**Hand-over after the visit: pass box for a sterile packing room**

The customer passes goods between two clean rooms. Each time a door opens, dust comes in with the goods. They want a dynamic pass box: a hatch in the wall with two interlocked doors and its own filtered air. They and their sister sites would take 600 a year.

- **Wall:** the opening is 620 wide and 1110 mm high. The wall may close over the top and sides for good, so all service must be done from the two rooms.
- **Aisles:** trolleys pass on both sides. With the doors shut, nothing may stand more than 60 mm off the cabinet's faces.
- **Goods:** closed carriers 350 wide, 500 deep and 400 mm high, up to 40 kg. Doors open at least 105 degrees. A view inside of at least 250 x 250 mm.
- **Air:** downward flow of at least 0.3 m/s, and ISO class 5 within two minutes of shutting the door.
- **Hygiene:** daily wiping with 70% isopropyl alcohol, and a timed UV-C cycle that nobody can be exposed to.
- **Doors:** never both open in normal use. A locked door holds against a 500 N pull at its handle; an open one survives a 200 N push there. Latching takes 60 N at most. If power fails, people must be able to get the goods out.
- **Filter checks:** pressure loss readable at the front. Their test kit connects to two ISO 2852 clamp ferrules, 50.5 mm, also at the front.
- **Surroundings:** 15 to 30 °C, up to 50 Pa between the rooms.
- **Supply:** 230 V, 50 Hz, 200 W at most. No louder than 65 dB(A) at 1 m.
- **Mass:** 110 kg at most, for the site's hoist.
- **Cost:** works cost below 2,500 euros.

---

**What fits in a 620 mm hole**

I make the cabinet 610 wide and 1100 high. The lid and the screws that blank the lifting threads bring it to 1106, which still enters the 1110 opening. Both ends are doors, so the air machinery can only go beside, below or above the chamber.

Beside it fails: a 445 chamber leaves 160 for both sides together. A 225 blower stood on edge takes 99 of that before its mounts and inlet, so air could return on one side only. Below, the blower would have to push its air up the sides to the filter, and any leak in those ducts would blow unfiltered air out. Above, the blower draws air up the sides and presses it straight down through the filter. The casing is then under suction and leaks go inward. I put it above.

The chamber is 445 wide, 578 deep and 480 high. Its flat floor is 385 wide, so a 350 carrier stands flat. That leaves return ducts of 73 mm on the left and 88 on the right. The chamber lies 7.5 left of centre, because both doors hinge on the same side of the cabinet and both locks then sit in one wider jamb, wired down one duct.

The doorway's lip stands 6.5 mm above the chamber's floor, and lifting 40 kg over it can hurt a back. So a loose plate of anodised aluminium, 380 x 570 x 8, lies on the floor, and carriers slide in 1.5 above the lip. Even if it bore on its long edges only, a carrier's 400 N would bend it by 400 x 380³ / (48 x 70,000 x 24,300) = 0.3 mm. Bevels under those edges let fingertips lift its 4.6 kg out, so that the floor can be wiped.

**Air**

I set 320 m³/h. Over 0.445 x 0.578 m that is 0.35 m/s, and the chamber's 0.123 m³ changes every 1.4 s. An H14 cassette of 410 x 410 x 93, rated 350 m³/h, hangs in the lower end of a welded plenum. Its gel channel takes a blade 12 deep, which enters the gel by 9. Below it, a perforated ceiling spreads the flow. The air leaves by 48 slots low in each wall at about 6 m/s, then climbs the ducts to a G4 prefilter.

With new filters I estimate 275 Pa round the loop. A 225 mm backward-curved blower with a 135 W EC motor covers this at about 2100 rpm and can speed up as the filter loads. It stands on four soft rubber mounts. I estimate their highest natural frequency at 21 Hz, and the slowest running speed, 1850 rpm, is 31 Hz.

**Doors that seal, lock and let go**

A mechanical link between the doors would have to cross the chamber or a duct, and could jam with goods inside. A bolt that needs current to withdraw would trap goods in a power cut. I use an 800 N electromagnet at each door, which lets go without power. A magnet cannot pull a door in against its gasket, so a hand lever does that.

The leaf is 25 thick in a recess 35 deep, so the hollow silicone gasket, 13 high when free, is squeezed to 10. I expect it to push back with about 180 N. That acts 242 from the pivot and the latch 532, so the latch bears 82 N; I reckon with 100. The lever's tongue has 14° ramps that run under an acetal pad 43 mm from the spindle. With 0.2 friction, 100 x (0.25 + 0.2) x 43/100 gives 19 N on the grip; hub friction makes it about 25 N. The magnet's bond sensor closes only when the armature is held on the poles, so a door merely pushed to counts as open. The UV relay closes only with both doors shut and held, and the glass stops UV-C. Should its contact weld, the tube would burn on with a door open, so a second relay sits in series with it on the controller's board. Two transistors in a row switch its coil, each held on by one door's reed switch and bond sensor, with no program between.

Each leaf swings 120° onto two polyurethane buffers, 60 mm from the pivot. I size them for 250 N at the lever, 489 from the pivot: 250 x 489 / (2 x 60) = 1020 N each, against a rating of 1200. The pivots take (2040 - 250) / 2 = 900 N each, or about 54 MPa of bending in their 8 mm pins, which bear 3 mm off the leaf. At 40 mm the buffers would see 1220 N even at the customer's 200 N. At 75 mm they would stand 62 off the face. At 60 mm they stand 49.

**Shell, and what the cost aim decides**

A tube frame of 30 x 30 x 1.5 would need over 9 m, some 13 kg, and many more cuts and welds. Instead each 1.2 mm side folds into its own two posts, and sills, door frames and panels span between them. At 600 a year, laser cutting and a press brake make nearly all the sheet parts in 304 without dedicated tools. They ask for plain bends, relieved corners and flanges that a welder can reach. The chamber's floor and walls are one sheet with R30 coves, so no seam lies in the corners between floor and walls.

Lever, lever base, keeper and door stops are investment castings, with only the working faces and holes machined. The lever has a ramp on each side, so one casting serves both doors. Pivot pins, filter posts, ferrules and keys are turned. The gauge's surround is the one sheet part worth a drawing tool.

The windows show 300 x 310 through two panes of 5 mm toughened glass on black aluminium bars. Silicone fills the joints flush.

**Service with the wall closed over the lid**

The lid serves the build only. The front panel carries gauge, ports and keypad, and hangs on six pins by hooks with 20° ramps. Three screws under the doorway's head pull it down and squeeze its gasket from 6 to 4, so no screw shows in its face. Lifted 9 and drawn out 100, it hangs open while its hoses are unplugged. Fan plate and blower come out behind it. The HEPA filter comes down through the chamber; the prefilter slides out behind its own rear cover. Mains gear other than the blower and the UV lamp sits in a closed bay behind the plenum, out of the air loop, with another rear cover.

I buy filters, blower, locks, gauge, sanitary clamps, door gaskets, lamps and power supply.

**Order of assembly**

Plenum and lamp trough are welded to the deck on the bench. Base, bearers, liner, deck and door frames follow in a squaring jig, then rear panel, sides, sills, panel frame and top. The tapped hinge backings go in loose and are plug welded from a jig last, so welding distortion does not end up in the hinges. After finishing come blower, electrics, locks, fan plate, filters, doors, floor plate, front panel and covers. Up to two 1 mm shims under each hinge plate set the leaf's height.

**Check against the brief**

- Wall opening: met, 610 x 1106. Service from the rooms: met for filters, lamps, locks and mains gear. The blower is to be tested in the wall: the front panel before it lifts 9 mm into the 10 mm joint over the cabinet, which must stay free of sealant there. Replacing the wiring in the right duct is to be tested too.
- Stand-off: met, 49 mm at the door buffers; the levers reach 41.
- Carrier: met. The doorway is 432 x 467 clear inside its gasket, and 465 high over the floor plate. Load: to be tested with a carrier set down at the doorway's edge. Spread along one floor bearer's web, 500 N is only 0.7 MPa.
- Door angle: met, 120°. View: met, 300 x 310.
- Flow: to be tested. The average is 0.35 m/s, but the fixed ceiling strips, 56 deep over each doorway, blow no air. ISO class 5 in two minutes: to be tested.
- Wiping: met for the chamber's 304, glass and silicone, and for the floor plate. Acrylic is known to craze under alcohol, so the displays have windows of toughened glass. Missed for the gauge: its lens is acrylic, and must become one cleared for daily alcohol. Which material its maker can fit, and at what price, is still to be asked. Not shown for the painted fascias, gauge bezel and chamber light, the ABS faces of buzzer, reed switches and door magnets, the plastic mains plug and rocker, and the polyurethane buffers: their makers must clear them for alcohol too. The return ducts cannot be wiped; all their air passes the HEPA filter before it meets goods.
- Never both doors open, and no UV-C exposure: interlock to be tested on every unit. The timed cycle's length isn't shown; it must be worked out from the UV dose and set in the controller.
- Locked pull: to be tested. 800 N less about 90 N of gasket force at the magnet leaves 710 N.
- Push on an open door: to be tested; the buffers are within their rating at 250 N.
- Latching force: to be tested. I expect 25 N.
- Power failure: met, both magnets release. The price is that the interlock is gone until power returns.
- Gauge and ports: met, with 0 to 500 Pa read across the HEPA filter and two 50.5 ferrules.
- Temperature and room pressure: sealing to be tested. I expect the loop to warm by about 8 K, and 14 K at full speed, which heat-sensitive goods would feel. In a 30 °C room that makes 44 °C, so the customer must first say what the goods can bear.
- Power: met. Blower 135 W, UV lamp with ballast 9 and the 12 V side 12 make 156, or about 160 with the supply's loss, against 200. Noise: to be tested.
- Mass: estimated at 90 to 101 kg dry, with the floor plate; to be weighed.
- Cost: not costed; a costing at 600 a year must be set against the 2,500 euros before release. Folded sheet without a frame, shared door parts and few special tools serve it.

The model has two more weak spots. With the floor plate in, the lip no longer stops a carrier short of the far door, so a hard push against that shut leaf and its glass is to be tested. Locks and reed switches are bedded in silicone and must be cut free for replacement. 
The only stop switch is the mains rocker at the rear. Someone there could start the blower while a fitter has it open from the front. So a lockable plug case must come with the cabinet: he first pulls the mains plug out at the rear, locks it in the case and keeps the key.

The gauge's new lens and the plug case are not yet in the model that follows, and they hold up release.

design.py (build123d, millimetres) builds the pieces and their assembly, and ends with product, the parts list, where each made piece names the folder of its shop programs. Its other words: bodies: what moves as one, the first standing still; joins: how the copies of a body hold; joints: a tree, each at 0 in the pose drawn; stops: copies that meet at the end of a range; order: each copy with the way it comes from, and how far; show: about six seconds of the product at work; carries: the load of its use; yearly: how many are made in a year; spec: the ratings, loads, sizes and flows of such a product; drives: what moves each axis; tools: tool points with their payload; harnesses: wires and cables with their ends, holds and runs, cut to length. Part 1 of 5:

FILE: design.py
"""Dynamic stainless pass box: two interlocked doors, a recirculating HEPA air loop and a UV tube."""

import math

from build123d import *


# ---------------------------------------------------------------- cabinet
WIDTH, DEPTH, HEIGHT = 610, 650, 1100
T = 1.2  # cabinet sheet, bent at an inside radius of one thickness
PLATE_T = 1.5  # deck, covers, filter seat and fan plate
BRACKET_T = 2
POST, SILL, RECESS = 40, 37, 35  # width of a post, height of a sill, depth of a doorway
HEAD_Z = 576  # underside of the upper panels
FLANGE, SILL_FOOT = 20, 12
CORNER_RELIEF, CORNER_GAP = 2 * T + 0.6, 0.15  # of folded pans, closed by the corner weld
DOORWAY_W, DOORWAY_H = WIDTH - 2 * POST, HEAD_Z - SILL
MID_Z = SILL + DOORWAY_H / 2
PANEL_H = HEIGHT - HEAD_Z
PANEL_Z = HEAD_Z + PANEL_H / 2
FRAME_Y = DEPTH / 2 - RECESS
INNER_D = 2 * (FRAME_Y - T)
FOAM_T, FOAM_GAP, FOAM_INSET = 3, 2, 1  # soft closed-cell EPDM gaskets: free, squeezed by a third (25 kPa), and back from the edges
LID_FOAM_W, COVER_FOAM_W, PLENUM_FOAM_W = 23, 21, 17.5
M4_SPACER, FOAM_HOLE = (4.2, 8), 7.7  # a spacer gripped in each hole of a gasket takes the screw's force and sets the squeeze
COVER_R, OPENING_R, PLATE_R, STIFFENER = 8, 5, 3, (480, 40, 15)
LID, LID_SCREWS, LID_OPENING = 566, 540, 508
SERVICE_Z, COVER, COVER_SCREWS, SERVICE_OPENING = 852, (450, 226), (426, 202), (404, 180)  # over the electrics bay
HATCH_Z, HATCH, HATCH_SCREWS, HATCH_OPENING = 1027, (450, 116), (426, 92), (404, 70)  # over the prefilter
HATCH_T, COVER_ROW, LID_ROW = 2, 5, 6  # screws to a long side: 108 apart at most, so that the foam stays squeezed between them
PANEL_FOAM, PANEL_FOAM_W, PANEL_FOAM_T, PANEL_GAP = 502, 8, 6, 4  # its face has a slip film; 400 N squeeze it by a third
PANEL_SETBACK, PANEL_PLAY, PANEL_OPENING = PLATE_T + PANEL_GAP, 0.5, 484  # the front panel comes off with the cabinet in its wall
PANEL_LIFT, PANEL_PARK = 9, 100  # it is lifted off its ramps, and drawn out to hang open while its hoses and lead are undone
PANEL_RIB, PANEL_RIB_PLAY = (14, 31), 2  # foot and depth of the four angles behind it, and their room in the opening
PANEL_SCREWS_X, PANEL_SCREW_DEPTH = (-165, 0, 165), 15  # they pull it down from under the doorway's head
PANEL_REST, PANEL_WASHER = (8, 12, 20), (4.3, 14, 2)  # bore, outside and height of the sleeves that it stands on, and of the sealing washers
HANGER_X, HANGER_LOW, HANGER_HIGH = PANEL_OPENING / 2 - PANEL_RIB_PLAY, HEAD_Z + T + PANEL_REST[2], PANEL_Z + PANEL_OPENING / 2 - PANEL_LIFT - PANEL_RIB_PLAY
HANGER_Z, HANGER_L = (HANGER_LOW + HANGER_HIGH) / 2, HANGER_HIGH - HANGER_LOW
HOOK_PIN, HOOK_PITCH, HOOK_DEPTH, HOOK_ANGLE = (6, 12), 205, 20, 20  # three pins a side, and the ramps that draw the panel onto its gasket
PIN_HOLE, PIN_HEAD = 6.2, (12, 2)  # each pin is projection welded under its head
HOOK_PLAY, HOOK_ROOM, HOOK_MOUTH, HOOK_ARM, HOOK_TAIL, HOOK_R = 0.5, 2, 18, 24, (10, 4), 1
HOOK_SLOPE, PANEL_RAIL = math.tan(math.radians(HOOK_ANGLE)), (450, 26)
BEARER_PITCH, BEARER_FLANGE, BEARER_SHORT = 150, 30, 5
LIFT_PAD, LIFT_PITCH, LIFT_THREAD = (32, 28, 10), (568, 612), 8  # a pad in the top of each post takes a DIN 580 M8 eye bolt

# ---------------------------------------------------------------- chamber
CHAMBER_W, CHAMBER_H, COVE = 445, 480, 30
CHAMBER_X = -7.5  # the right jamb is wider and takes the locks
FLOOR_Z, CEILING_Z = MID_Z - CHAMBER_H / 2, MID_Z + CHAMBER_H / 2
LIP = 5  # edge of the door frame that carries the gasket
FLOOR_PLATE, FLOOR_BEVEL, FLOOR_EDGE = (380, 570, 8), 5, 1  # loose on the floor, and higher than lip and gasket, so that carriers slide in
GASKET_W, GASKET_H, GASKET_WALL, BULB_R = 15, 13, 1.5, 6
BULB_WALL = 1  # thinner than the gasket's foot and channel, so that a hand can latch the door
SLOT, SLOT_PITCH, SLOT_COUNT, SLOT_Z = (26, 6), (57, 15.5), (8, 6), 170.5
DECK_Z, DECK_W, DECK_RIM = CEILING_Z + T, 490, 15
CEILING_COVE, COVE_LEG = 20, 25
DIFFUSER_T, DIFFUSER_W, DIFFUSER_D = 1, CHAMBER_W - 1, 464
PERFORATION, PERFORATION_PITCH, PERFORATION_COUNT = 6, (12, 10.4), (30, 39)
DIFFUSER_SCREWS = (340, 434)
CEILING_END_D = (INNER_D - DIFFUSER_D) / 2 - 1
LAMP_Y = (INNER_D - CEILING_END_D) / 2
TROUGH, TROUGH_H, TROUGH_MOUTH = (334, 46), 30, (326, 40)  # the UV tube lies above the ceiling, clear of the goods
LAMP_SCREW, LAMP_LEAD, LEAD_HOLE, UV_DROP = 133, 150, 9, 22
UV_D, UV_L, UV_PINS = 16, 288, 4.75  # T5 tube with G5 caps
LIGHT = (312, 24, 6)

# ---------------------------------------------------------------- doors
DOOR_W, DOOR_H, DOOR_T = 524, 524, 25
DOOR_RIM, DOOR_LIP = 12, 16  # rim that shows round the inner skin; return flange under it
DOOR_SWING = 120
WINDOW_W, WINDOW_H, BORDER = 358, 368, 29
PANE_T, PANE_GAP, TAPE_T = 5, 1.5, 1  # the gap round each pane is filled flush with silicone
BAR_HEEL, BAR_WALL = 12, 1.5  # part of the window bar between the skins
PIVOT_X, PIVOT_DEPTH, PIVOT_D = -250, 8, 8
PIVOT_L, PIVOT_PLAY, PIVOT_LEAD = 5.5, 0.03, 0.5  # journal
PIVOT_SHANK, PIVOT_SHANK_L, PIVOT_GRIP = 10, 16, 0.04  # pressed into the leaf
HINGE_BUSH, BUSH_T = (PIVOT_D, 10, 5.5, 15), 1  # bore, outside, length and flange; the flange's thickness
SHIM_T = 0.5  # the leaf's height and end play are set by shims
PACKING_T = 1  # none, one or two shims under each hinge plate take up 2 either way in the welded doorway's height
HINGE_T, HINGE_PLATE_X, HINGE_INSET, HINGE_THREAD = 5, (-264, -215), 0.5, 5
HINGE_FACE, HINGE_CLEARANCE = DOORWAY_H / 2 - PACKING_T - HINGE_T, 8  # wide holes in sill and head let a jig set the tapped backings in the welded cabinet
BACKING_T, BACKING_L, BACKING_INSET, BACKING_FLOAT, PAD_DEPTH = 5, 80, 9, 2, RECESS - 0.5
PLUG_WELDS, PLUG_WELD_D = [(-252, 16), (-238, 16)], 6  # they fix each backing once it is set, and are ground flush under the hinge plate
HINGE_SCREWS = [(-224.5, 14.5), (-224.5, 27), (-244, 27)]  # x and depth in the doorway, clear of the open leaf and the bay's wall
HINGE_BLOCK, BLOCK_R, BLOCK_CHAMFER = (82, 24, 21.2), 1.5, 0.8  # it reaches behind the place that meets the door stop
HINGE_BLOCK_AT = (T + (HINGE_BLOCK[0] - DOOR_W) / 2 - PIVOT_X, PIVOT_DEPTH - T - HINGE_BLOCK[2] / 2)
DOWEL_GRIP = 0.02  # dowel holes take the undersize reamer
HINGE_BLOCK_Y = DOOR_H / 2 - T - HINGE_BLOCK[1] / 2
STOP_REACH = 60  # from the pivot to the two buffers: 250 N at the lever put 1020 N on each, and 900 N on each pivot
STOP_X, STOP_FOOT, STOP_W = -286, 36, 23  # the door stops stand on the post, behind the open leaf
STOP_BUFFER, STOP_PLATE_T, STOP_STUD = (20, 8), 1.5, (6, 10)

# ---------------------------------------------------------------- locks and latches
LOCK_X = 239
MAGNET, MAGNET_PROUD, MAGNET_SCREW = (28, 62, 27), 1, 51.5
LOCK_CASE_L, LOCK_PLATE_L, LOCK_PLAY, LOCK_SEAT, LOCK_THREAD = 89, 117, 1, (40, 130, 5), 4  # the lock goes in from the doorway; silicone fills its play
LOCK_SOCKET, REED_SOCKET = (12.6, 6, 5.2), (6.1, 4.8, 4.7)  # JST XH 4 and PH 2
ARMATURE, ARMATURE_GAP, ARMATURE_RECESS = (29, 76, 8), 1, 3.5
ARMATURE_PAD, PAD_FITTED, PAD_RECESS = (5.3, 10, 5), 4, 11.5  # its screw sets the armature 0.5 either way against this rubber
PAD_SUNK = PAD_FITTED - ARMATURE_GAP - T
GUIDE_PIN_D, GUIDE_PIN_Y, GUIDE_PIN_PROUD = 4, 15, 5
SENSOR_DROP, SENSOR_FACE, SENSOR_BODY = 95, 22, 12
REED_L = 24
HANDLE_BASE, HANDLE_R, HANDLE_BOSS, HANDLE_SCREW = (30, 72, 5), 10, 7.5, 27
LATCH_SCREW_D, SPINDLE_THREAD = 5, 8
LATCH_BLOCK, LATCH_REBATE, LATCH_THREAD = (24, 70, DOOR_T - 2 * T), 1.5, 12
LATCH_STEP = DOOR_W / 2 - DOOR_LIP - LOCK_X - 0.5
SPINDLE_D, SPINDLE_L, SPINDLE_PLAY, SPINDLE_LEAD = 16, 18.7, 0.04, 0.5  # one with the base; it bears a pull of 200 N on the grip
LEVER_BUSH = (SPINDLE_D, 18, 17, 24)  # bore, outside, length and flange
WAVE_WASHER, WAVE_GAP = (17.8, 21.6, 0.3), 1.2  # 2.06 high when free, it presses with 30 N
HUB_D, HUB_H, GRIP_L, LEVER_TURN = 40, 24, 120, 90
GRIP_END, GRIP_END_R = 6, 3
GRIP_ROWS = [(10, 11.5, 19, 12), (28, 15, 19, 12), (45, 22.5, 19, 12), (62, 27, 19, 10.5), (79, 28, 19, 9.5), (96, 28, 19, 9),
             (GRIP_L - GRIP_END, 28, 19, 8.5)]  # distance from the spindle, height, width and thickness
TONGUE_L, TONGUE_W, TONGUE_T, TONGUE_R, CREST = 49, 32, 6, 2, 6
RAMP_ANGLE = 14  # of the tongue and the keeper's pad: about 25 N on the grip squeeze the door gasket by 3
RAMP_SLOPE = math.tan(math.radians(RAMP_ANGLE))
CAST_R, CAST_EDGE = 1, 1.5  # inside corners and outside edges of the investment castings
LEVER_Z, SPINDLE_TOP = HANDLE_BOSS + BUSH_T, HANDLE_BOSS + SPINDLE_L
HUB_BORE, HUB_RECESS, HUB_FLOOR = LEVER_BUSH[1], 25, SPINDLE_L - BUSH_T - WAVE_GAP
WAVE_SEAT, WAVE_SEAT_H = 22, 0.7  # centres the wave washer, and keeps it from being pressed flat
LEVER_STOP_D, LEVER_STOP_R, LEVER_GROOVE, STOP_PLAY = 5, 15, 4, 0.2
LEVER_GROOVE_END = LEVER_TURN / 2 - math.degrees(STOP_PLAY / LEVER_STOP_R)
KEEPER_X, KEEPER, KEEPER_SCREW = 288, (30, 50, 4), (5, 17.5)
NOSE_X, NOSE_D, NOSE_R, KEEPER_H, KEEPER_R, THROAT_GAP = -2, 22, 2.5, 22, 2, 2
KEEPER_PAD_X, KEEPER_PAD, KEEPER_STEM, KEEPER_GRIP = -6, (14, 2), 5, 0.08  # acetal, so that the tongue runs dry: 3 MPa when latched
NOSE_Z = LEVER_Z + TONGUE_T + KEEPER_PAD[1]

# ---------------------------------------------------------------- instruments
GAUGE_Z, GAUGE_CUTOUT, GAUGE_D, GAUGE_BACK = 848, 115, 114, 44
BEZEL_D, BEZEL_H, DIAL_D = 127, 4.5, 107
POINTER_Y, POINTER_L, POINTER_SWING = -32, 66, 90
GAUGE_SCREW, GAUGE_PORT, GAUGE_CLAMP_L, GAUGE_CLAMP_W = 30, 36, 155, 30
PIPE_THREAD, PIPE_PITCH = 9.73, 0.907  # G1/8
SURROUND_W, SURROUND_SIDE, SURROUND_H, SURROUND_RISE, SURROUND_T = 161, 148, 179, 5, 1
SURROUND_CORNER, SURROUND_EDGE = 5, 4
GAUGE_DRAW = 1  # the stirrup stands so far off the gauge's back, and springs as its screws draw it
GAUGE_CLAMP_H = GAUGE_BACK + GAUGE_DRAW - SURROUND_RISE - PLATE_T + BRACKET_T
KEYPAD_Z, FASCIA, FASCIA_T = 708, (158, 53), 1.5
DISPLAY_X, DISPLAY, DISPLAY_WINDOW_T = -35.5, (55, 35), 2
KEY_D, KEY_H, KEY_R, KEY_X, KEY_PITCH = 10, 3.5, 1.5, 32, (20.5, 21)
KEY_COLLAR, KEY_PLAY, WINDOW_LAP = 12, 0.3, 3
KEYPAD_CUTOUT, KEYPAD_STUDS, KEYPAD_BOARD = (150, 45), (140, 35), (148, 43)  # the keypad goes in and out from the front as one
KEY_GASKET, KEY_FOAM_T, KEY_WIPE, KEY_FLOAT = (57, 39), 2, 0.2, 0.3  # the foam seals on the keys' stems and stands clear of their collars
DISPLAY_PINS, DISPLAY_PITCH, DISPLAY_ROW_Y = 8, 2.54, 16.5
BOARD_R, BOARD_HOLE = 2, 3.2
SPACER_L, BOARD_T, SWITCH_H, KEY_TRAVEL = 10, 1.6, 7, 0.25

# ---------------------------------------------------------------- test ports: ISO 2852 clamp ferrules
PORT_X = 205
FERRULE_D, FERRULE_RIM, FERRULE_BACK, FERRULE_L = 50.5, 2.85, 20, 21.5
TUBE_D, TUBE_BORE, BEAD_CIRCLE, BEAD_R = 25.4, 22.1, 43.5, 1.6
SEAL_T, SEAL_GAP, CAP_T = 2.1, 1.6, 5
SHANK_D, SHANK_L, SHANK_PITCH, SHANK_RELIEF = 20, 23, 1.5, (17.7, 3)  # M20 x 1.5
PORT_BORE, PORT_FLOOR, PORT_HOSE = 12, 4, 16  # the bore holds to hood and plenum: 75 l/min of aerosol lose 0.3 kPa
ELBOW_D, ELBOW_FLATS, ELBOW_NECK, ELBOW_REACH, ELBOW_INSERT, ELBOW_THREAD = 26, 27, 15, 36, 24, 10
MALE_HEX, FEMALE_HEX, WELD_SOCKET = 7, 14, (28, 15)
JAW_BORE, JAW_D, JAW_W, JAW_ROOT, JAW_SPLIT = 43.6, 60, 16, 54, 1.5
LUG_W, FORK_W, EYE_W, EYE_D, EYE_PLAY, RIVET_D = 14, 6.4, 6, 12.5, 0.5, 4
JAW_EDGE, LUG_FOOT, LUG_ROOT = 4, 25, (22, 17)  # a lug meets the ring between its foot at the split and its root
LOWER_FORK, UPPER_FORK, TAIL = 10, (7, 9), (9, 5)  # reach past the bolt; reach and height; stop tail on the upper jaw's eye
JAW_PIN, BOLT_PIN, NUT_SEAT = (-37, 0), (39, -8), 12
RIVET_HOLE = RIVET_D + 0.1
BOLT_D, BOLT_L, WING_NUT_H = 6, 28, 36
WING_W, WING_T, WING_R, WING_EYE, WING_EYE_Z, WING_BARREL, WING_COLLAR = 31, 5, 3.5, 12, 26.5, (10, 18), (13, 3)
BOLT_EYE_W, BOLT_CHAMFER, BOLT_THREAD, WING_THREAD = 6.1, 0.7, 16, 13
CLAMP_TILT, WING_TURNS = 4, (0, -45)
JAW_SWING, BOLT_SWING, NUT_TURNS, NUT_OFF = 90, 90, 4, 9

# ---------------------------------------------------------------- air system
PLENUM_W, PLENUM_D, PLENUM_H = 426, 456, 412
PLENUM_RIM, PLENUM_PITCH, PLENUM_HOLE = (PLENUM_W + 2 * FLANGE, PLENUM_D + 2 * FLANGE), 180, 5.5
PLENUM_Z = DECK_Z + PLATE_T
FAN_PLATE_Z = PLENUM_Z + PLENUM_H + FOAM_GAP
HEPA, HEPA_H, HEPA_Z = 410, 93, 560  # H14 gel seal filter
HEPA_BAR, HEPA_WALL, CHANNEL_H, GEL_H, POTTING_T = 16, 1.5, 15, 12, 3.5
GUARD, GUARD_T, GUARD_HOLE, GUARD_PITCH, GUARD_COUNT = HEPA - 6, 0.8, 22, 25, 15
GUARD_RIM, GUARD_RIM_L = 8, GUARD - 8
PLEATS = 50
PACK = HEPA - 2 * (HEPA_WALL + POTTING_T)
PACK_H = HEPA_H - CHANNEL_H - 2 * (HEPA_WALL + GUARD_T)
PACK_Z, SEAT_Z = HEPA_Z + HEPA_WALL + GUARD_T, HEPA_Z + HEPA_H
KNIFE, KNIFE_H = HEPA - HEPA_BAR, 12
FILTER_POSTS, FILTER_POST_D, DECK_OPENING, CLAMP_NOTCH = (260, 430), 12, HEPA + 6, (48, 20)
FILTER_CLAMP, FILTER_CLAMP_T, FILTER_CLAMP_R, CLAMP_OFFSET = (16, 30), 3, 4, 6  # a quarter turn leaves it 2 clear of the filter
POST_SPIGOT, POST_HOLE, POST_SCREW_D, POST_THREAD, POST_CHAMFER = (6, PLATE_T + 1), 6.2, 6, 12, 0.5
FILTER_PLAY, FILTER_GUIDE, GUIDE_FLARE = 0.5, (120, 60), 5
TAPS, SAMPLE_TAP = [(-110, 780), (110, 620)], (20, 675)  # x and z of the gauge's high and low taps, and of the sampling socket
FITTING_H = 19
FAN_D, FAN_H, FAN_EYE, FAN_BLADES, FAN_SCREWS, ROTOR_D = 225, 99, 155, 7, 58, 92
FAN_Z, BRIDGE, BRIDGE_RIM, CABLE_HOLE = 842, (400, 130), 14, 30
BUFFER, BUFFER_D, BUFFER_PLATE = 15, 10, 1  # the blower bounces and rocks on four at 21 Hz at most, and runs at 31 to 44 turns a second
BUFFERS, LEDGE, MOTOR_OUTLETS = (130, 90), (32, 16), 16
LEDGE_Z = FAN_Z - BRACKET_T - BUFFER
RING_D, RING_THROAT, RING_H, RING_R, RING_T, RING_SCREWS = 226, 146, 28, 20, 1, 210
GRILLE_WIRE, GRILLE_PITCH, GRILLE_RINGS, GRILLE_EYE = 2, 9.5, 9, 10
HOOD, HOOD_H, AEROSOL_TAP = 344, 35, (-120, 17.5)
PREFILTER, PREFILTER_H, PREFILTER_BAR, PREFILTER_PLEATS = 305, 21, 15, 14  # G4 panel
RAIL_L, RAIL_FOOT, RAIL_LIP, RAIL_PLAY, RAIL_HEADROOM = 260, 14, 10, 1.5, 0.8
RAIL_NECK, RAIL_EAR, RAIL_FLARE = 6, (15, 14), 4  # ears lead the prefilter in
PREFILTER_Z = FAN_PLATE_Z + PLATE_T + HOOD_H
PREFILTER_STOP_Y = PREFILTER / 2 + 4

# ---------------------------------------------------------------- electrics
BAY_W, BAY_D, BAY_LIP = PLENUM_W - 2, (DEPTH - PLENUM_D) / 2 - T, 15
TRAY, TRAY_RIM, TRAY_STUDS = (340, 170), 12, (320, 136)
STANDOFF_L, EAR_T = 10, 3  # the controller's standoffs; screwed feet of ballast, terminal block and lamps
CONTROLLER_AT, CONTROLLER, CONTROLLER_HOLES = (80, 10), (130, 90), (120, 80)
SUPPLY_AT, SUPPLY, SUPPLY_HOLES = (-108, 45), (78, 51, 28), 55
SUPPLY_TERMINALS, SUPPLY_PITCH = (31, -3.5), 7.62  # L, N, earth, minus, plus
BALLAST_AT, BALLAST, BALLAST_HOLES = (70, -60), (100, 26, 22), 110
TERMINALS_AT, TERMINALS, TERMINAL_PITCH, TERMINAL_HOLES = (-50, -20), (46, 22, 17), 9, 38
TRAY_EARTH_AT, RINGS_T = (-92, -22), 2
TIE_MOUNT, MOTOR_TIE_AT, MAINS_TIES_X, MAINS_Z = (19, 4), (-125, -66), (-130, -50), 740
BRIDGE_TIE_X, WALL_TIE_AT = 130, (110, 770)  # the motor's two cables inside the plenum, held clear of the ledge's edges
UV_DROP_X, UV_DROP_TIES_Z, UV_TIES_X, UV_TIES_Z, LEAD_THROUGH = -170, (725, 665), (-90, -10, 70), 625, (8, 6)
TRUNK_TIES_X, TRUNK_Y = (80, 10, -50), 71  # on the tray
BAY_TIES_Y, BAY_TIES_Z, KEYPAD_TIE_X, KEYPAD_LOOP_AT = 295, (850, 760), 105, (170, 750)
CROSS_TIES_Y, CROSS_Z, RISER_Y, RISER_TIES_Z = (140, 30, -80, -190), 1010, -262, (930, 810, 690)
DROP_AT = (262, 215, 420)  # where a door's lead forks in the right duct
GROMMETS_AT, GROMMET_HOLE, GROMMET_D, GROMMET_LIP, GROMMET_BORE = [(250, 929), (260, 640)], 20, 25, 2, 7  # y and z
GLANDS_AT, GLAND_HOLE = [(190, 830), (-190, 900)], 12.3  # x and z of the M12 glands for the motor's mains and speed cables
BUZZER_AT, BUZZER_D, BUZZER_L, BUZZER_HEAD, BUZZER_MOUTH = (-150, 650), 16, 22, (24, 8), 3  # M16 x 1, through the rear panel
INLET_X, INLET_CUTOUT, INLET_SCREWS, EARTH_X = 190, (27.5, 47.5), 40, 135  # IEC 60320 C14
MAINS_PLUG, PLUG_NOSE, PLUG_PLAY, PLUG_GRIP, PLUG_BOOT, CORD_D = (26, 18, 20), 16, 0.15, 0.06, (11, 9, 22), 7  # angled C13 that locks on the earth pin
CORD_X, CORD_CLIPS_Z = 279, (750, 890, 1030)  # the cord climbs the rear post, away from the door's swing
CLIP_W, CLIP_T, CLIP_HOLE, CLIP_SCREW, CLIP_END = 10, 1.2, 4.4, 11.5, 16.5

# ---------------------------------------------------------------- standard parts, by thread diameter
CLEAR = {3: 3.4, 4: 4.5, 5: 5.5, 6: 6.6, 8: 9}
PITCH = {3: 0.5, 4: 0.7, 5: 0.8, 6: 1, 8: 1.25}
RUN_OUT = 4  # pitches of drilled hole under a blind thread
CLINCH = {3: (4.2, 6.3, 1.5), 4: (5.4, 7.9, 2), 5: (6.4, 8.7, 2)}  # hole, body, height
BUTTON_HEAD = {3: (5.7, 1.65, 2), 4: (7.6, 2.2, 2.5), 5: (9.5, 2.75, 3), 6: (10.5, 3.3, 4), 8: (14, 4.4, 5)}  # head, height, key
NUT = {3: (5.5, 2.4), 4: (7, 3.2), 12: (18, 6), 16: (24, 8), 20: (30, 10)}  # flats, height
SPRING_WASHER_T, M4_WASHER, FLANGE_NUT = 0.9, (4.3, 9, 0.8), (10, 0.8, 4.6)  # M4; the nut's flange, its edge and the whole height
NYLON_WASHER, LARGE_WASHER = (8.4, 16, 1.6), (8.4, 24, 2)  # M8
COUNTERSINK = 2.24  # ISO 10642 head, in thread diameters
COVER_HOLE = 5  # M4 with room for a welded body
STUD_D, STUD_FLANGE_T = 4, 0.8  # clinch studs; the flange of a weld stud

UP = (Align.CENTER, Align.CENTER, Align.MIN)
DOWN = (Align.CENTER, Align.CENTER, Align.MAX)
X, Y, Z = Vector(1, 0, 0), Vector(0, 1, 0), Vector(0, 0, 1)
BOTH = (-1, 1)
ENDS = (("front", -1), ("rear", 1))


# ================================================================ patterns and sheet sections
def corners(w, h, about=(0, 0)):
    return [(about[0] + i * w / 2, about[1] + j * h / 2) for j in BOTH for i in BOTH]


def pair(span, about=(0, 0)):
    return [(about[0] + i * span / 2, about[1]) for i in BOTH]


def six(w, h, about=(0, 0)):
    """The corners of a rectangle and the middles of its long sides."""
    return [(about[0] + i * w / 2, about[1] + j * h / 2) for j in BOTH for i in (-1, 0, 1)]


def border(w, h, across, up):
    """Evenly spaced points round a rectangle, so many to a side with the corners."""
    return [(w * (i / (across - 1) - 0.5), h * (j / (up - 1) - 0.5)) for j in range(up) for i in range(across) if i in (0, across - 1) or j in (0, up - 1)]


def polar(r, degrees):
    return r * math.cos(math.radians(degrees)), r * math.sin(math.radians(degrees))


def bolt_circle(d):
    return [polar(d / 2, 45 + 90 * k) for k in range(4)]


LID_HOLES = border(LID_SCREWS, LID_SCREWS, LID_ROW, LID_ROW)
COVER_HOLES, HATCH_HOLES = border(*COVER_SCREWS, COVER_ROW, 3), border(*HATCH_SCREWS, COVER_ROW, 2)
PANEL_HOLES = [(x, -PANEL_SCREW_DEPTH) for x in PANEL_SCREWS_X]
HOOKS_Y = (-HOOK_PITCH, 0, HOOK_PITCH)
PLENUM_HOLES = [(i * (PLENUM_W + FLANGE) / 2, k * PLENUM_PITCH) for i in BOTH for k in (-1, 0, 1)]
PLENUM_HOLES += [(k * PLENUM_PITCH, j * (PLENUM_D + FLANGE) / 2) for j in BOTH for k in (-1, 0, 1)]
LAMP_HOLES, LEAD_HOLES = pair(2 * LAMP_SCREW), pair(2 * LAMP_LEAD)
LOCK_HOLES = [(0, j * MAGNET_SCREW) for j in BOTH]
KEYS = [(KEY_X + i * KEY_PITCH[0], j * KEY_PITCH[1] / 2) for j in (1, -1) for i in (-1, 0, 1)]
LEAF_HOLE = PIVOT_SHANK + 0.5
KEEPER_HOLES = [(KEEPER_SCREW[0], j * KEEPER_SCREW[1]) for j in BOTH]


def folded(points, t=T, r=None):
    """Section of a bent sheet: one face runs through the points, the metal lies to its left, r is the inside radius."""
    r = r or t
    face = [Vector(*p) for p in points]
    normals = [Z.cross(b - a).normalized() for a, b in zip(face, face[1:])]
    mitres = [normals[0], *((m + n) / (1 + m.dot(n)) for m, n in zip(normals, normals[1:])), normals[-1]]
    back = [p + m * t for p, m in zip(face, mitres)]
    with BuildSketch() as sheet:
        Polygon(*face, *back[::-1], align=None)
        for k in range(1, len(face) - 1):
            outside, inside = (face[k], back[k]) if normals[k - 1].cross(normals[k]).Z > 0 else (back[k], face[k])
            fillet(sheet.vertices().sort_by_distance(inside)[0], r)
            fillet(sheet.vertices().sort_by_distance(outside)[0], r + t)
    return sheet.sketch


def channel(w, leg, lip=0, t=T, r=None):
    """Channel section with its back on y = 0 and its legs toward -y; lips turn inward."""
    points = [(w / 2, -leg), (w / 2, 0), (-w / 2, 0), (-w / 2, -leg)]
    if lip:
        points = [(w / 2 - lip, -leg), *points, (lip - w / 2, -leg)]
    return folded(points, t, r)


def pan(w, h, deep, lip=0):
    """Sheet pan with its face on z = 0 and four walls toward -z; the corners are relieved, the left and right walls may have lips."""
    with BuildPart() as tray:
        for plane, across, along, turned_in in ((Plane.XZ, w, h, lip), (Plane.YZ, h, w, 0)):
            extrude(plane * channel(across, deep, turned_in), along / 2 - 2 * T, both=True)
            with BuildSketch(plane):
                with Locations(*pair(across - T, (0, -CORNER_RELIEF))):
                    Rectangle(T, deep - CORNER_RELIEF * (2 if lip else 1), align=(Align.CENTER, Align.MAX))
            extrude(amount=along / 2 - T - CORNER_GAP, both=True)
    return tray.part


def ring_plate(outer, inner, t, holes=(), hole=COVER_HOLE, r=PLATE_R):
    """Flat frame on z = 0."""
    with BuildPart() as ring:
        with BuildSketch():
            RectangleRounded(*outer, r)
            if inner:
                RectangleRounded(*inner, r, mode=Mode.SUBTRACT)
            if holes:
                with Locations(*holes):
                    Circle(hole / 2, mode=Mode.SUBTRACT)
        extrude(amount=t)
    return ring.part


def mitred(profile, length):
    """Frame bar along x, mitred at both ends; its outer face lies on y = 0 and the profile runs inward toward +y."""
    with BuildPart() as bar:
        extrude(Plane.YZ * profile, length / 2, both=True)
        for i in BOTH:
            split(bisect_by=Plane((i * length / 2, 0, 0), z_dir=(-i, -1, 0)))
    return bar.part


def outline(*points):
    with BuildSketch() as sketch:
        with BuildLine():
            Polyline(*points, close=True)
        make_face()
    return sketch.sketch


def blind_thread(d, deep):
    """Room of a tapped hole toward +z, with the drill's run-out and point beyond it."""
    core, drilled = (d - PITCH[d]) / 2, deep + RUN_OUT * PITCH[d]
    with BuildPart() as room:
        revolve(Plane.XZ * outline((0, 0), (d / 2, 0), (d / 2, deep), (core, deep), (core, drilled), (0, drilled + 0.6 * core)), Axis.Z)
    return room.part


# ================================================================ cabinet
def side_shell():
    """Outer side with its two posts; the outer face lies on x = 0."""
    plan = [(-POST, -FRAME_Y), (-POST, -DEPTH / 2), (0, -DEPTH / 2), (0, DEPTH / 2), (-POST, DEPTH / 2), (-POST, FRAME_Y)]
    with BuildPart() as side:
        extrude(folded(plan), HEIGHT, dir=Z)
    return side.part


def make_left_side():
    with BuildPart() as side:
        add(side_shell())
        mirror(about=Plane.YZ, mode=Mode.REPLACE)
        with BuildSketch(Plane.XZ):  # for the cord's clips on the rear post
            with Locations(*[(WIDTH / 2 - CORD_X - CLIP_SCREW, z) for z in CORD_CLIPS_Z]):
                Circle(CLINCH[4][0] / 2)
        extrude(amount=-DEPTH, mode=Mode.SUBTRACT)
    return side.part


def make_right_side():
    with BuildPart() as side:
        add(side_shell())
        with BuildSketch(Plane.XZ):
            with Locations((KEEPER_X - WIDTH / 2, MID_Z)), Locations(*KEEPER_HOLES):
                Circle(CLINCH[5][0] / 2)
        extrude(amount=DEPTH, both=True, mode=Mode.SUBTRACT)
    return side.part


def end_tray():
    """Tray between the sides, with an ear in each post; its face lies on z = 0 and its flanges point to -z."""
    with BuildPart() as tray:
        extrude(Plane.XZ * channel(WIDTH - 2 * T, FLANGE), DEPTH / 2 - T, both=True)
        with BuildSketch():
            with Locations((0, DEPTH / 2), (0, -DEPTH / 2)):
                Rectangle(DOORWAY_W + 2 * T, 2 * RECESS)
                Rectangle(DOORWAY_W + 4 * T, 4 * T)
            with Locations(*corners(WIDTH, DEPTH)):
                Rectangle(6 * T, 4 * T)
        extrude(amount=-FLANGE, mode=Mode.SUBTRACT)
    return tray.part


def make_base():
    with BuildPart() as base:
        add(end_tray())
        mirror(about=Plane.XY, mode=Mode.REPLACE)
    return base.part


def make_top_frame():
    with BuildPart() as top:
        add(end_tray())
        with BuildSketch():
            RectangleRounded(LID_OPENING, LID_OPENING, OPENING_R)
            with Locations(*LID_HOLES):
                Circle(CLINCH[4][0] / 2)
            with Locations(*corners(*LIFT_PITCH)):
                Circle(CLEAR[LIFT_THREAD] / 2)
        extrude(amount=-T, mode=Mode.SUBTRACT)
    return top.part


def make_lifting_pad():
    """Tapped for an eye bolt; a screw on a sealing washer blanks it once the cabinet sits in its wall."""
    long, wide, thick = LIFT_PAD
    return ring_plate((long, wide), None, thick, [(0, 0)], LIFT_THREAD, OPENING_R)


def hinge_holes(hand):
    """Holes for a hinge plate and its backing, seen from below; hand is 1 where the hinge lies to the left from outside."""
    with BuildSketch() as holes:
        with Locations(*[(hand * x, -deep) for x, deep in HINGE_SCREWS]):
            Circle(HINGE_CLEARANCE / 2)
        with Locations(*[(hand * x, -deep) for x, deep in PLUG_WELDS]):
            Circle(PLUG_WELD_D / 2)
    return holes.sketch


def sill(hand):
    """Pan under a doorway; its lower flange is short, so that a key reaches the hinge screws."""
    with BuildPart() as rail:
        add(pan(DOORWAY_W, SILL, RECESS))
        with Locations((0, -SILL / 2, -SILL_FOOT)):
            Box(DOORWAY_W, 2 * T, RECESS, align=DOWN, mode=Mode.SUBTRACT)
        extrude(Plane.XZ.offset(-SILL / 2) * hinge_holes(hand), T, mode=Mode.SUBTRACT)
    return rail.part


def make_front_sill():
    return sill(1)


def make_rear_sill():
    return sill(-1)


def upper_pan(hand, setback=0):
    """Pan over a doorway; the cabinet's face lies on z = 0."""
    with BuildPart() as panel:
        with Locations((0, 0, -setback)):
            add(pan(DOORWAY_W, PANEL_H, RECESS - setback))
        extrude(Plane.XZ.offset(PANEL_H / 2) * hinge_holes(hand), -T, mode=Mode.SUBTRACT)
    return panel.part


def make_panel_frame():
    """Welded in behind the front panel; fan plate and blower pass its opening."""
    with BuildPart() as frame:
        add(upper_pan(1, PANEL_SETBACK))
        with BuildSketch():
            RectangleRounded(PANEL_OPENING, PANEL_OPENING, OPENING_R)
        extrude(amount=-RECESS, mode=Mode.SUBTRACT)
        with BuildSketch(Plane.XZ.offset(PANEL_H / 2)):
            with Locations(*PANEL_HOLES):
                Circle(PANEL_REST[0] / 2)
        extrude(amount=-T, mode=Mode.SUBTRACT)
    return frame.part


def make_panel_rail():
    """Closes a side of the panel frame to a box, and carries the pins; its web lies on x = 0."""
    long, deep = PANEL_RAIL
    with BuildPart() as rail:
        extrude(Plane.XZ * folded([(0, 0), (0, -deep), ((DOORWAY_W - PANEL_OPENING) / 2 - T, -deep)]), long / 2, both=True)
        with BuildSketch(Plane.YZ):
            with Locations(*[(y, PANEL_SETBACK + T - HOOK_DEPTH) for y in HOOKS_Y]):
                Circle(PIN_HOLE / 2)
        extrude(amount=T, mode=Mode.SUBTRACT)
    return rail.part


def make_front_panel():
    """Carries the instruments; it hangs on hooks behind it, so that no screw shows."""
    with BuildPart() as panel:
        with BuildSketch():
            RectangleRounded(DOORWAY_W - 2 * PANEL_PLAY, PANEL_H, PLATE_T)
        extrude(amount=-PLATE_T)
        with BuildSketch():
            with Locations((0, KEYPAD_Z - PANEL_Z)):
                RectangleRounded(*KEYPAD_CUTOUT, BOARD_R)
            with Locations((0, GAUGE_Z - PANEL_Z)):
                Circle(GAUGE_CUTOUT / 2)
                with Locations(*pair(2 * PORT_X)):
                    Circle(SHANK_D / 2 + 0.2)
        extrude(amount=-PLATE_T, mode=Mode.SUBTRACT)
    return panel.part


def make_panel_stiffener():
    """Angle along x that holds the panel's lower or upper edge on the gasket; its heel lies on the x axis, and the lower one takes the nuts."""
    foot, deep = PANEL_RIB
    with BuildPart() as rib:
        extrude(Plane.YZ * folded([(foot, 0), (0, 0), (0, -deep)], BRACKET_T), HANGER_X, both=True)
        with BuildSketch(Plane.XZ):
            with Locations((0, PLATE_T)), Locations(*PANEL_HOLES):
                Circle(CLINCH[4][0] / 2)
        extrude(amount=-BRACKET_T, mode=Mode.SUBTRACT)
    return rib.part


def make_right_hanger():
    """Angle along y with three hooks that open downward, each with a ramp behind its pin; the upper two run on as arms, notched for the open panel."""
    (foot, deep), (tail, drop), r = PANEL_RIB, HOOK_TAIL, HOOK_PIN[0] / 2
    pin, room, tip, notch = PLATE_T - HOOK_DEPTH, r + HOOK_ROOM, r + HOOK_PLAY - PANEL_LIFT, r + HOOK_PLAY
    back, end, relief = -deep - pin, -PANEL_PARK - notch - tail, 2 * BRACKET_T + HOOK_PLAY
    ramp = [(y, y * HOOK_SLOPE - r * math.hypot(1, HOOK_SLOPE)) for y in (room, tip)]
    with BuildPart() as hanger:
        extrude(Plane.XZ * folded([(0, -relief), (0, 0), (-foot, 0)], BRACKET_T), HANGER_L / 2 - foot - HOOK_PLAY, both=True)
        with BuildSketch(Plane.YZ) as leg:
            with Locations((0, -relief)):
                Rectangle(HANGER_L - 2 * BRACKET_T, deep - relief, align=(Align.CENTER, Align.MAX))
            for y in HOOKS_Y[1:]:
                with Locations((y, pin)):
                    with Locations((tip, end)):
                        Rectangle(HOOK_ARM, back - end, align=Align.MIN)
                        Rectangle(drop, tail, align=(Align.MAX, Align.MIN))
                    with Locations((r, -PANEL_PARK)):
                        Rectangle(HOOK_ARM, 2 * notch, align=(Align.MAX, Align.CENTER), mode=Mode.SUBTRACT)
            for y in HOOKS_Y:
                with Locations((y, pin)):
                    Polygon((room, room), (tip - HOOK_MOUTH / 2, room), (tip - HOOK_MOUTH, back), (tip, back), *ramp[::-1], align=None, mode=Mode.SUBTRACT)
            fillet([v for v in leg.vertices() if abs(v.X) < HANGER_L / 2 - 2 * BRACKET_T], HOOK_R)
        extrude(amount=-BRACKET_T)
    return hanger.part


def make_left_hanger():
    with BuildPart() as hanger:
        add(make_right_hanger())
        mirror(about=Plane.YZ, mode=Mode.REPLACE)
    return hanger.part


def make_panel_gasket():
    inner = PANEL_FOAM - 2 * PANEL_FOAM_W
    return ring_plate((PANEL_FOAM, PANEL_FOAM), (inner, inner), PANEL_FOAM_T)


def make_rear_panel():
    with BuildPart() as panel:
        add(upper_pan(-1))
        with BuildSketch():
            with Locations((0, KEYPAD_Z - PANEL_Z)):
                RectangleRounded(*KEYPAD_CUTOUT, BOARD_R)
            for z, opening, holes in ((SERVICE_Z, SERVICE_OPENING, COVER_HOLES), (HATCH_Z, HATCH_OPENING, HATCH_HOLES)):
                with Locations((0, z - PANEL_Z)):
                    RectangleRounded(*opening, OPENING_R)
                    with Locations(*holes):
                        Circle(CLINCH[4][0] / 2)
            with Locations((INLET_X, KEYPAD_Z - PANEL_Z)):
                RectangleRounded(*INLET_CUTOUT, 1.5)
                with Locations(*pair(INLET_SCREWS)):
                    Circle(CLINCH[3][0] / 2)
            with Locations((BUZZER_AT[0], BUZZER_AT[1] - PANEL_Z)):
                Circle(BUZZER_D / 2 + 0.2)
        extrude(amount=-T, mode=Mode.SUBTRACT)
    return panel.part


def make_door_frame():
    """Back wall of a doorway, about the doorway's centre."""
    with BuildPart() as frame:
        with BuildSketch():
            with Locations((0, T - MID_Z)):
                Rectangle(DOORWAY_W + FLANGE, HEAD_Z + FLANGE - T, align=(Align.CENTER, Align.MIN))
            with Locations((CHAMBER_X, 0)):
                RectangleRounded(CHAMBER_W - 2 * LIP, CHAMBER_H - 2 * LIP, COVE - LIP, mode=Mode.SUBTRACT)
            with Locations((LOCK_X, 0)):
                RectangleRounded(MAGNET[0] + 2 * LOCK_PLAY, LOCK_PLATE_L + 2 * LOCK_PLAY, PLATE_R, mode=Mode.SUBTRACT)
                with Locations((0, -SENSOR_DROP)):
                    Circle(SENSOR_BODY / 2, mode=Mode.SUBTRACT)
        extrude(amount=T)
    return frame.part


def make_lock_seat():
    """Welded behind the door frame; the lock's ears are screwed onto it."""
    wide, long, thick = LOCK_SEAT
    return ring_plate((wide, long), (MAGNET[0] + 2 * LOCK_PLAY, LOCK_CASE_L + 2 * LOCK_PLAY), thick, LOCK_HOLES, LOCK_THREAD)


def make_lock_sealant():
    """Shuts the mortise against the return duct: round the case in its seat, and flush round face and ears; the frame's face lies on z = 0."""
    with BuildPart() as joint:
        for z, long, deep in ((0, LOCK_PLATE_L, T), (-T, LOCK_CASE_L, LOCK_SEAT[2])):
            with BuildSketch(Plane.XY.offset(z)):
                RectangleRounded(MAGNET[0] + 2 * LOCK_PLAY, long + 2 * LOCK_PLAY, PLATE_R)
                RectangleRounded(MAGNET[0], long, PLATE_R, mode=Mode.SUBTRACT)
            extrude(amount=-deep)
    return joint.part


def make_floor_bearer():
    high, half = FLOOR_Z - 2 * T, BEARER_FLANGE / 2
    with BuildPart() as bearer:
        extrude(Plane.XZ * folded([(half, high), (-half, high), (-half, 0), (half, 0)]), INNER_D / 2 - BEARER_SHORT, both=True)
    return bearer.part


def make_lid():
    """Closes the fitter's way in; all service is from the front, the rear and the chamber, so the wall may lie over it."""
    return ring_plate((LID, LID), None, PLATE_T, LID_HOLES, r=COVER_R)


def make_lid_stiffener():
    long, wide, high = STIFFENER
    with BuildPart() as rib:
        extrude(Plane.YZ * channel(wide, high), long / 2, both=True)
    return rib.part


def foam_gasket(plate, r, wide, holes):
    """Band of foam along the edge of a plate, at its free thickness."""
    outer = [side - 2 * FOAM_INSET for side in plate]
    return ring_plate(outer, [side - 2 * wide for side in outer], FOAM_T, holes, FOAM_HOLE, r - FOAM_INSET)


def make_lid_gasket():
    return foam_gasket((LID, LID), COVER_R, LID_FOAM_W, LID_HOLES)


def make_service_cover():
    return ring_plate(COVER, None, PLATE_T, COVER_HOLES, r=COVER_R)


def make_cover_gasket():
    return foam_gasket(COVER, COVER_R, COVER_FOAM_W, COVER_HOLES)


def make_filter_cover():
    return ring_plate(HATCH, None, HATCH_T, HATCH_HOLES, r=COVER_R)


def make_filter_cover_gasket():
    return foam_gasket(HATCH, COVER_R, COVER_FOAM_W, HATCH_HOLES)


# ================================================================ chamber
def make_liner():
    """Floor and both walls, about the middle of the floor's upper face."""
    half, high = CHAMBER_W / 2 + T, DECK_Z - FLOOR_Z
    with BuildPart() as liner:
        extrude(Plane.XZ * folded([(-half, high), (-half, -T), (half, -T), (half, high)], r=COVE), INNER_D / 2, both=True)
        with BuildSketch(Plane.YZ):
            with Locations((0, SLOT_Z - FLOOR_Z)), GridLocations(*SLOT_PITCH, *SLOT_COUNT):
                SlotOverall(*SLOT)
        extrude(amount=half, both=True, mode=Mode.SUBTRACT)
    return liner.part


def make_floor_plate():
    """Its long edges are bevelled below, where fingertips lift it out; its underside lies on z = 0."""
    wide, long, thick = FLOOR_PLATE
    with BuildPart() as plate:
        add(ring_plate((wide, long), None, thick, r=COVER_R))
        for i in BOTH:
            split(bisect_by=Plane((i * (wide / 2 - FLOOR_BEVEL), 0, 0), z_dir=(-i, 0, 1)))
        chamfer(plate.faces().sort_by(Axis.Z)[-1].edges(), FLOOR_EDGE)
    return plate.part


def ceiling_strip():
    """Fixed strip of the coved ceiling over each doorway."""
    with BuildPart() as strip:
        extrude(Plane.XZ * channel(CHAMBER_W, COVE_LEG, r=CEILING_COVE), CEILING_END_D / 2, both=True)
    return strip.part


def lamp_holes(screw_hole):
    with BuildSketch() as holes:
        with Locations(*LAMP_HOLES):
            Circle(screw_hole / 2)
        with Locations(*LEAD_HOLES):
            Circle(LEAD_HOLE / 2)
    return holes.sketch


def make_ceiling_end():
    """Carries the chamber light."""
    with BuildPart() as strip:
        add(ceiling_strip())
        extrude(lamp_holes(CLEAR[4]), -T, mode=Mode.SUBTRACT)
    return strip.part


def make_rear_ceiling_end():
    with BuildPart() as strip:
        add(ceiling_strip())
        with BuildSketch():
            RectangleRounded(*TROUGH_MOUTH, PLATE_R)
        extrude(amount=-T, mode=Mode.SUBTRACT)
    return strip.part


def make_lamp_trough():
    """Welded on the deck, mouth down; it houses the UV tube and is its reflector."""
    with BuildPart() as trough:
        add(pan(*TROUGH, TROUGH_H))
        extrude(lamp_holes(CLINCH[3][0]), -T, mode=Mode.SUBTRACT)
    return trough.part


def make_deck():
    with BuildPart() as deck:
        section = folded([(-DECK_W / 2, DECK_RIM), (-DECK_W / 2, 0), (DECK_W / 2, 0), (DECK_W / 2, DECK_RIM)], PLATE_T)
        extrude(Plane.XZ * section, INNER_D / 2, both=True)
        with BuildSketch():
            RectangleRounded(DECK_OPENING, DECK_OPENING, PLATE_R)
            with Locations(*corners(*FILTER_POSTS)):
                RectangleRounded(*CLAMP_NOTCH, PLATE_R)
            with Locations(*corners(*DIFFUSER_SCREWS)):
                Circle(CLINCH[4][0] / 2)
            with Locations((0, LAMP_Y)):
                RectangleRounded(*TROUGH_MOUTH, PLATE_R)
        extrude(amount=PLATE_T, mode=Mode.SUBTRACT)
        extrude(Pos(0, -LAMP_Y) * lamp_holes(CLINCH[3][0]), PLATE_T, mode=Mode.SUBTRACT)
    return deck.part


def perforations():
    (across, along), (columns, rows) = PERFORATION_PITCH, PERFORATION_COUNT
    return [((i - (columns - 1 - j % 2) / 2) * across, (j - (rows - 1) / 2) * along) for j in range(rows) for i in range(columns - j % 2)]


def diffuser_sheet():
    with BuildPart() as sheet:
        extrude(Plane.XZ * channel(DIFFUSER_W, COVE_LEG, t=DIFFUSER_T, r=CEILING_COVE), DIFFUSER_D / 2, both=True)
    return sheet.part

def make_diffuser():
    flat = DIFFUSER_W - 2 * (CEILING_COVE + DIFFUSER_T)
    holes = [(p, PERFORATION) for p in perforations()] + [(p, COVER_HOLE) for p in corners(*DIFFUSER_SCREWS)]
    field = Face(Wire.make_rect(flat, DIFFUSER_D), [Wire.make_circle(d / 2, Plane(origin=(*p, 0))) for p, d in holes])
    with BuildPart() as diffuser:
        add(diffuser_sheet())
        Box(flat, DIFFUSER_D, 2 * DIFFUSER_T, mode=Mode.SUBTRACT)
        extrude(field, DIFFUSER_T, dir=-Z)
    return diffuser.part


# ================================================================ doors; z points out of the doorway
def make_door_pan():
    with BuildPart() as leaf:
        add(pan(DOOR_W, DOOR_H, DOOR_T - T, DOOR_LIP))
        with BuildSketch():
            RectangleRounded(WINDOW_W, WINDOW_H, 1)
            with Locations((LOCK_X, HANDLE_SCREW), (LOCK_X, -HANDLE_SCREW)):
                Circle(CLEAR[5] / 2)
        extrude(amount=-T, mode=Mode.SUBTRACT)
        with BuildSketch(Plane.XZ):
            with Locations((PIVOT_X, -PIVOT_DEPTH)):
                Circle(LEAF_HOLE / 2)
        extrude(amount=DOOR_H, both=True, mode=Mode.SUBTRACT)
    return leaf.part


def make_door_rim():  # an angle of its own, as the brake folds lips on two sides only
    """Carries the inner skin along the top and bottom of a leaf; its back lies on y = 0 and its face on z = 0."""
    half = -PIVOT_X - HINGE_BLOCK[0]
    with BuildPart() as rim:
        extrude(Plane.YZ * folded([(0, DOOR_LIP), (0, 0), (DOOR_LIP, 0)]), half, both=True)
        with BuildSketch():
            Rectangle(DOOR_W - 2 * DOOR_LIP - 0.4, DOOR_LIP, align=(Align.CENTER, Align.MIN))
            Rectangle(2 * (half + T), 4 * T, mode=Mode.SUBTRACT)
        extrude(amount=T)
    return rim.part


def make_door_skin():
    with BuildPart() as skin:
        with BuildSketch():
            RectangleRounded(DOOR_W - 2 * DOOR_RIM, DOOR_H - 2 * DOOR_RIM, 1)
            RectangleRounded(WINDOW_W, WINDOW_H, 1, mode=Mode.SUBTRACT)
            with Locations((LOCK_X, 0)):
                Circle(PAD_RECESS / 2, mode=Mode.SUBTRACT)
                with Locations((0, GUIDE_PIN_Y), (0, -GUIDE_PIN_Y)):
                    Circle(CLEAR[5] / 2, mode=Mode.SUBTRACT)
                with Locations((0, -SENSOR_DROP)):
                    Circle(SENSOR_BODY / 2, mode=Mode.SUBTRACT)
        extrude(amount=T / 2, both=True)
    return skin.part


def make_hinge_block():
    """Welded into a hinge corner of the leaf; the pivot is its y axis."""
    long, high, thick = HINGE_BLOCK
    with BuildPart() as block:
        with BuildSketch(Plane.XZ):
            with Locations(HINGE_BLOCK_AT):
                RectangleRounded(long, thick, BLOCK_R)
        extrude(amount=high / 2, both=True)
        chamfer(block.faces().filter_by(Axis.Y).edges(), BLOCK_CHAMFER)
        with Locations(Plane.XZ):
            Hole(PIVOT_SHANK / 2)
    return block.part


HANDLE_HOLES, GUIDE_PINS = ([(0, j * y) for j in BOTH] for y in (HANDLE_SCREW, GUIDE_PIN_Y))


def make_latch_block():
    """Joins both skins behind the handle and the armature; the rebate clears the pan's lip."""
    wide, long, thick = LATCH_BLOCK
    core = (LATCH_SCREW_D - PITCH[LATCH_SCREW_D]) / 2
    with BuildPart() as block:
        with BuildSketch():
            RectangleRounded(wide, long, BLOCK_R)
        extrude(amount=-thick)
        with Locations((LATCH_STEP, 0, -thick)):
            Box(wide, long, LATCH_REBATE, align=(Align.MIN, Align.CENTER, Align.MIN), mode=Mode.SUBTRACT)
        Hole(core)
        with Locations(*HANDLE_HOLES):
            CounterBoreHole(core, LATCH_SCREW_D / 2, LATCH_THREAD)
        with Locations((0, 0, -thick)):
            Hole(LATCH_SCREW_D / 2, LATCH_THREAD)
            Hole(PAD_RECESS / 2, PAD_SUNK)
        with Locations(*GUIDE_PINS):
            Hole((GUIDE_PIN_D - DOWEL_GRIP) / 2)
    return block.part


def window_section():
    """Hollow spacer between the panes, with a heel that lies between the door's skins."""
    heel, web, deep = DOOR_T / 2 - T, DOOR_T / 2 - PANE_T - TAPE_T, BAR_HEEL + BORDER
    with BuildSketch() as profile:
        Rectangle(BAR_HEEL, 2 * heel, align=(Align.MIN, Align.CENTER))
        Rectangle(deep, 2 * web, align=(Align.MIN, Align.CENTER))
        offset(amount=-BAR_WALL, kind=Kind.INTERSECTION, mode=Mode.SUBTRACT)
    return profile.sketch


def make_window_rail():
    return mitred(window_section(), WINDOW_W + 2 * BAR_HEEL)


def make_window_stile():
    return mitred(window_section(), WINDOW_H + 2 * BAR_HEEL)


PANE = (WINDOW_W - 2 * PANE_GAP, WINDOW_H - 2 * PANE_GAP)


def make_glazing_tape():
    return ring_plate(PANE, (WINDOW_W - 2 * BORDER, WINDOW_H - 2 * BORDER), TAPE_T, r=1)


def make_pane_sealant():
    """Fills the joint round a pane down to the window bars, flush with glass and skin; it seals the tape in, and bears and holds the glass."""
    return ring_plate((WINDOW_W, WINDOW_H), PANE, PANE_T + TAPE_T, r=1)


HINGE_HOLES = [(x - PIVOT_X, deep - PIVOT_DEPTH) for x, deep in HINGE_SCREWS]


def hinge_pad(left, right, near, hole):
    """Plate on a sill or head about the pivot; y runs into the doorway."""
    with BuildSketch() as pad:
        with Locations((left - PIVOT_X, near - PIVOT_DEPTH)):
            RectangleRounded(right - left, PAD_DEPTH - near, PLATE_R, align=Align.MIN)
        with Locations(*HINGE_HOLES):
            Circle(hole / 2, mode=Mode.SUBTRACT)
    return pad.sketch


def hinge_plate(face):
    """Countersunk in the face toward the leaf, which lies at that z."""
    with BuildPart() as plate:
        extrude(hinge_pad(*HINGE_PLATE_X, HINGE_INSET, CLEAR[HINGE_THREAD]), HINGE_T)
        Hole(HINGE_BUSH[1] / 2)
        with Locations(*[Location((x, y, face), (0 if face else 180, 0, 0)) for x, y in HINGE_HOLES]):
            CounterSinkHole(CLEAR[HINGE_THREAD] / 2, COUNTERSINK * HINGE_THREAD / 2, counter_sink_angle=90)
    return plate.part


def make_hinge_plate():
    return hinge_plate(HINGE_T)


def make_opposite_hinge_plate():
    return hinge_plate(0)


def make_hinge_shim():
    with BuildPart() as shim:
        extrude(hinge_pad(*HINGE_PLATE_X, HINGE_INSET, CLEAR[HINGE_THREAD]), PACKING_T)
    return shim.part


def make_hinge_backing():
    left = T + BACKING_FLOAT - DOORWAY_W / 2
    with BuildPart() as plate:
        extrude(hinge_pad(left, left + BACKING_L, BACKING_INSET, HINGE_THREAD), BACKING_T)
    return plate.part


def make_pivot_pin():
    """Of cold-drawn bar; the shoulder lies on z = 0, flush with the leaf's edge."""
    with BuildPart() as pin:
        Cylinder((PIVOT_D - PIVOT_PLAY) / 2, PIVOT_L, align=UP)
        Cylinder((PIVOT_SHANK + PIVOT_GRIP) / 2, PIVOT_SHANK_L, align=DOWN)
        for end in (0, -1):
            chamfer(pin.faces().sort_by(Axis.Z)[end].edges(), PIVOT_LEAD)
    return pin.part
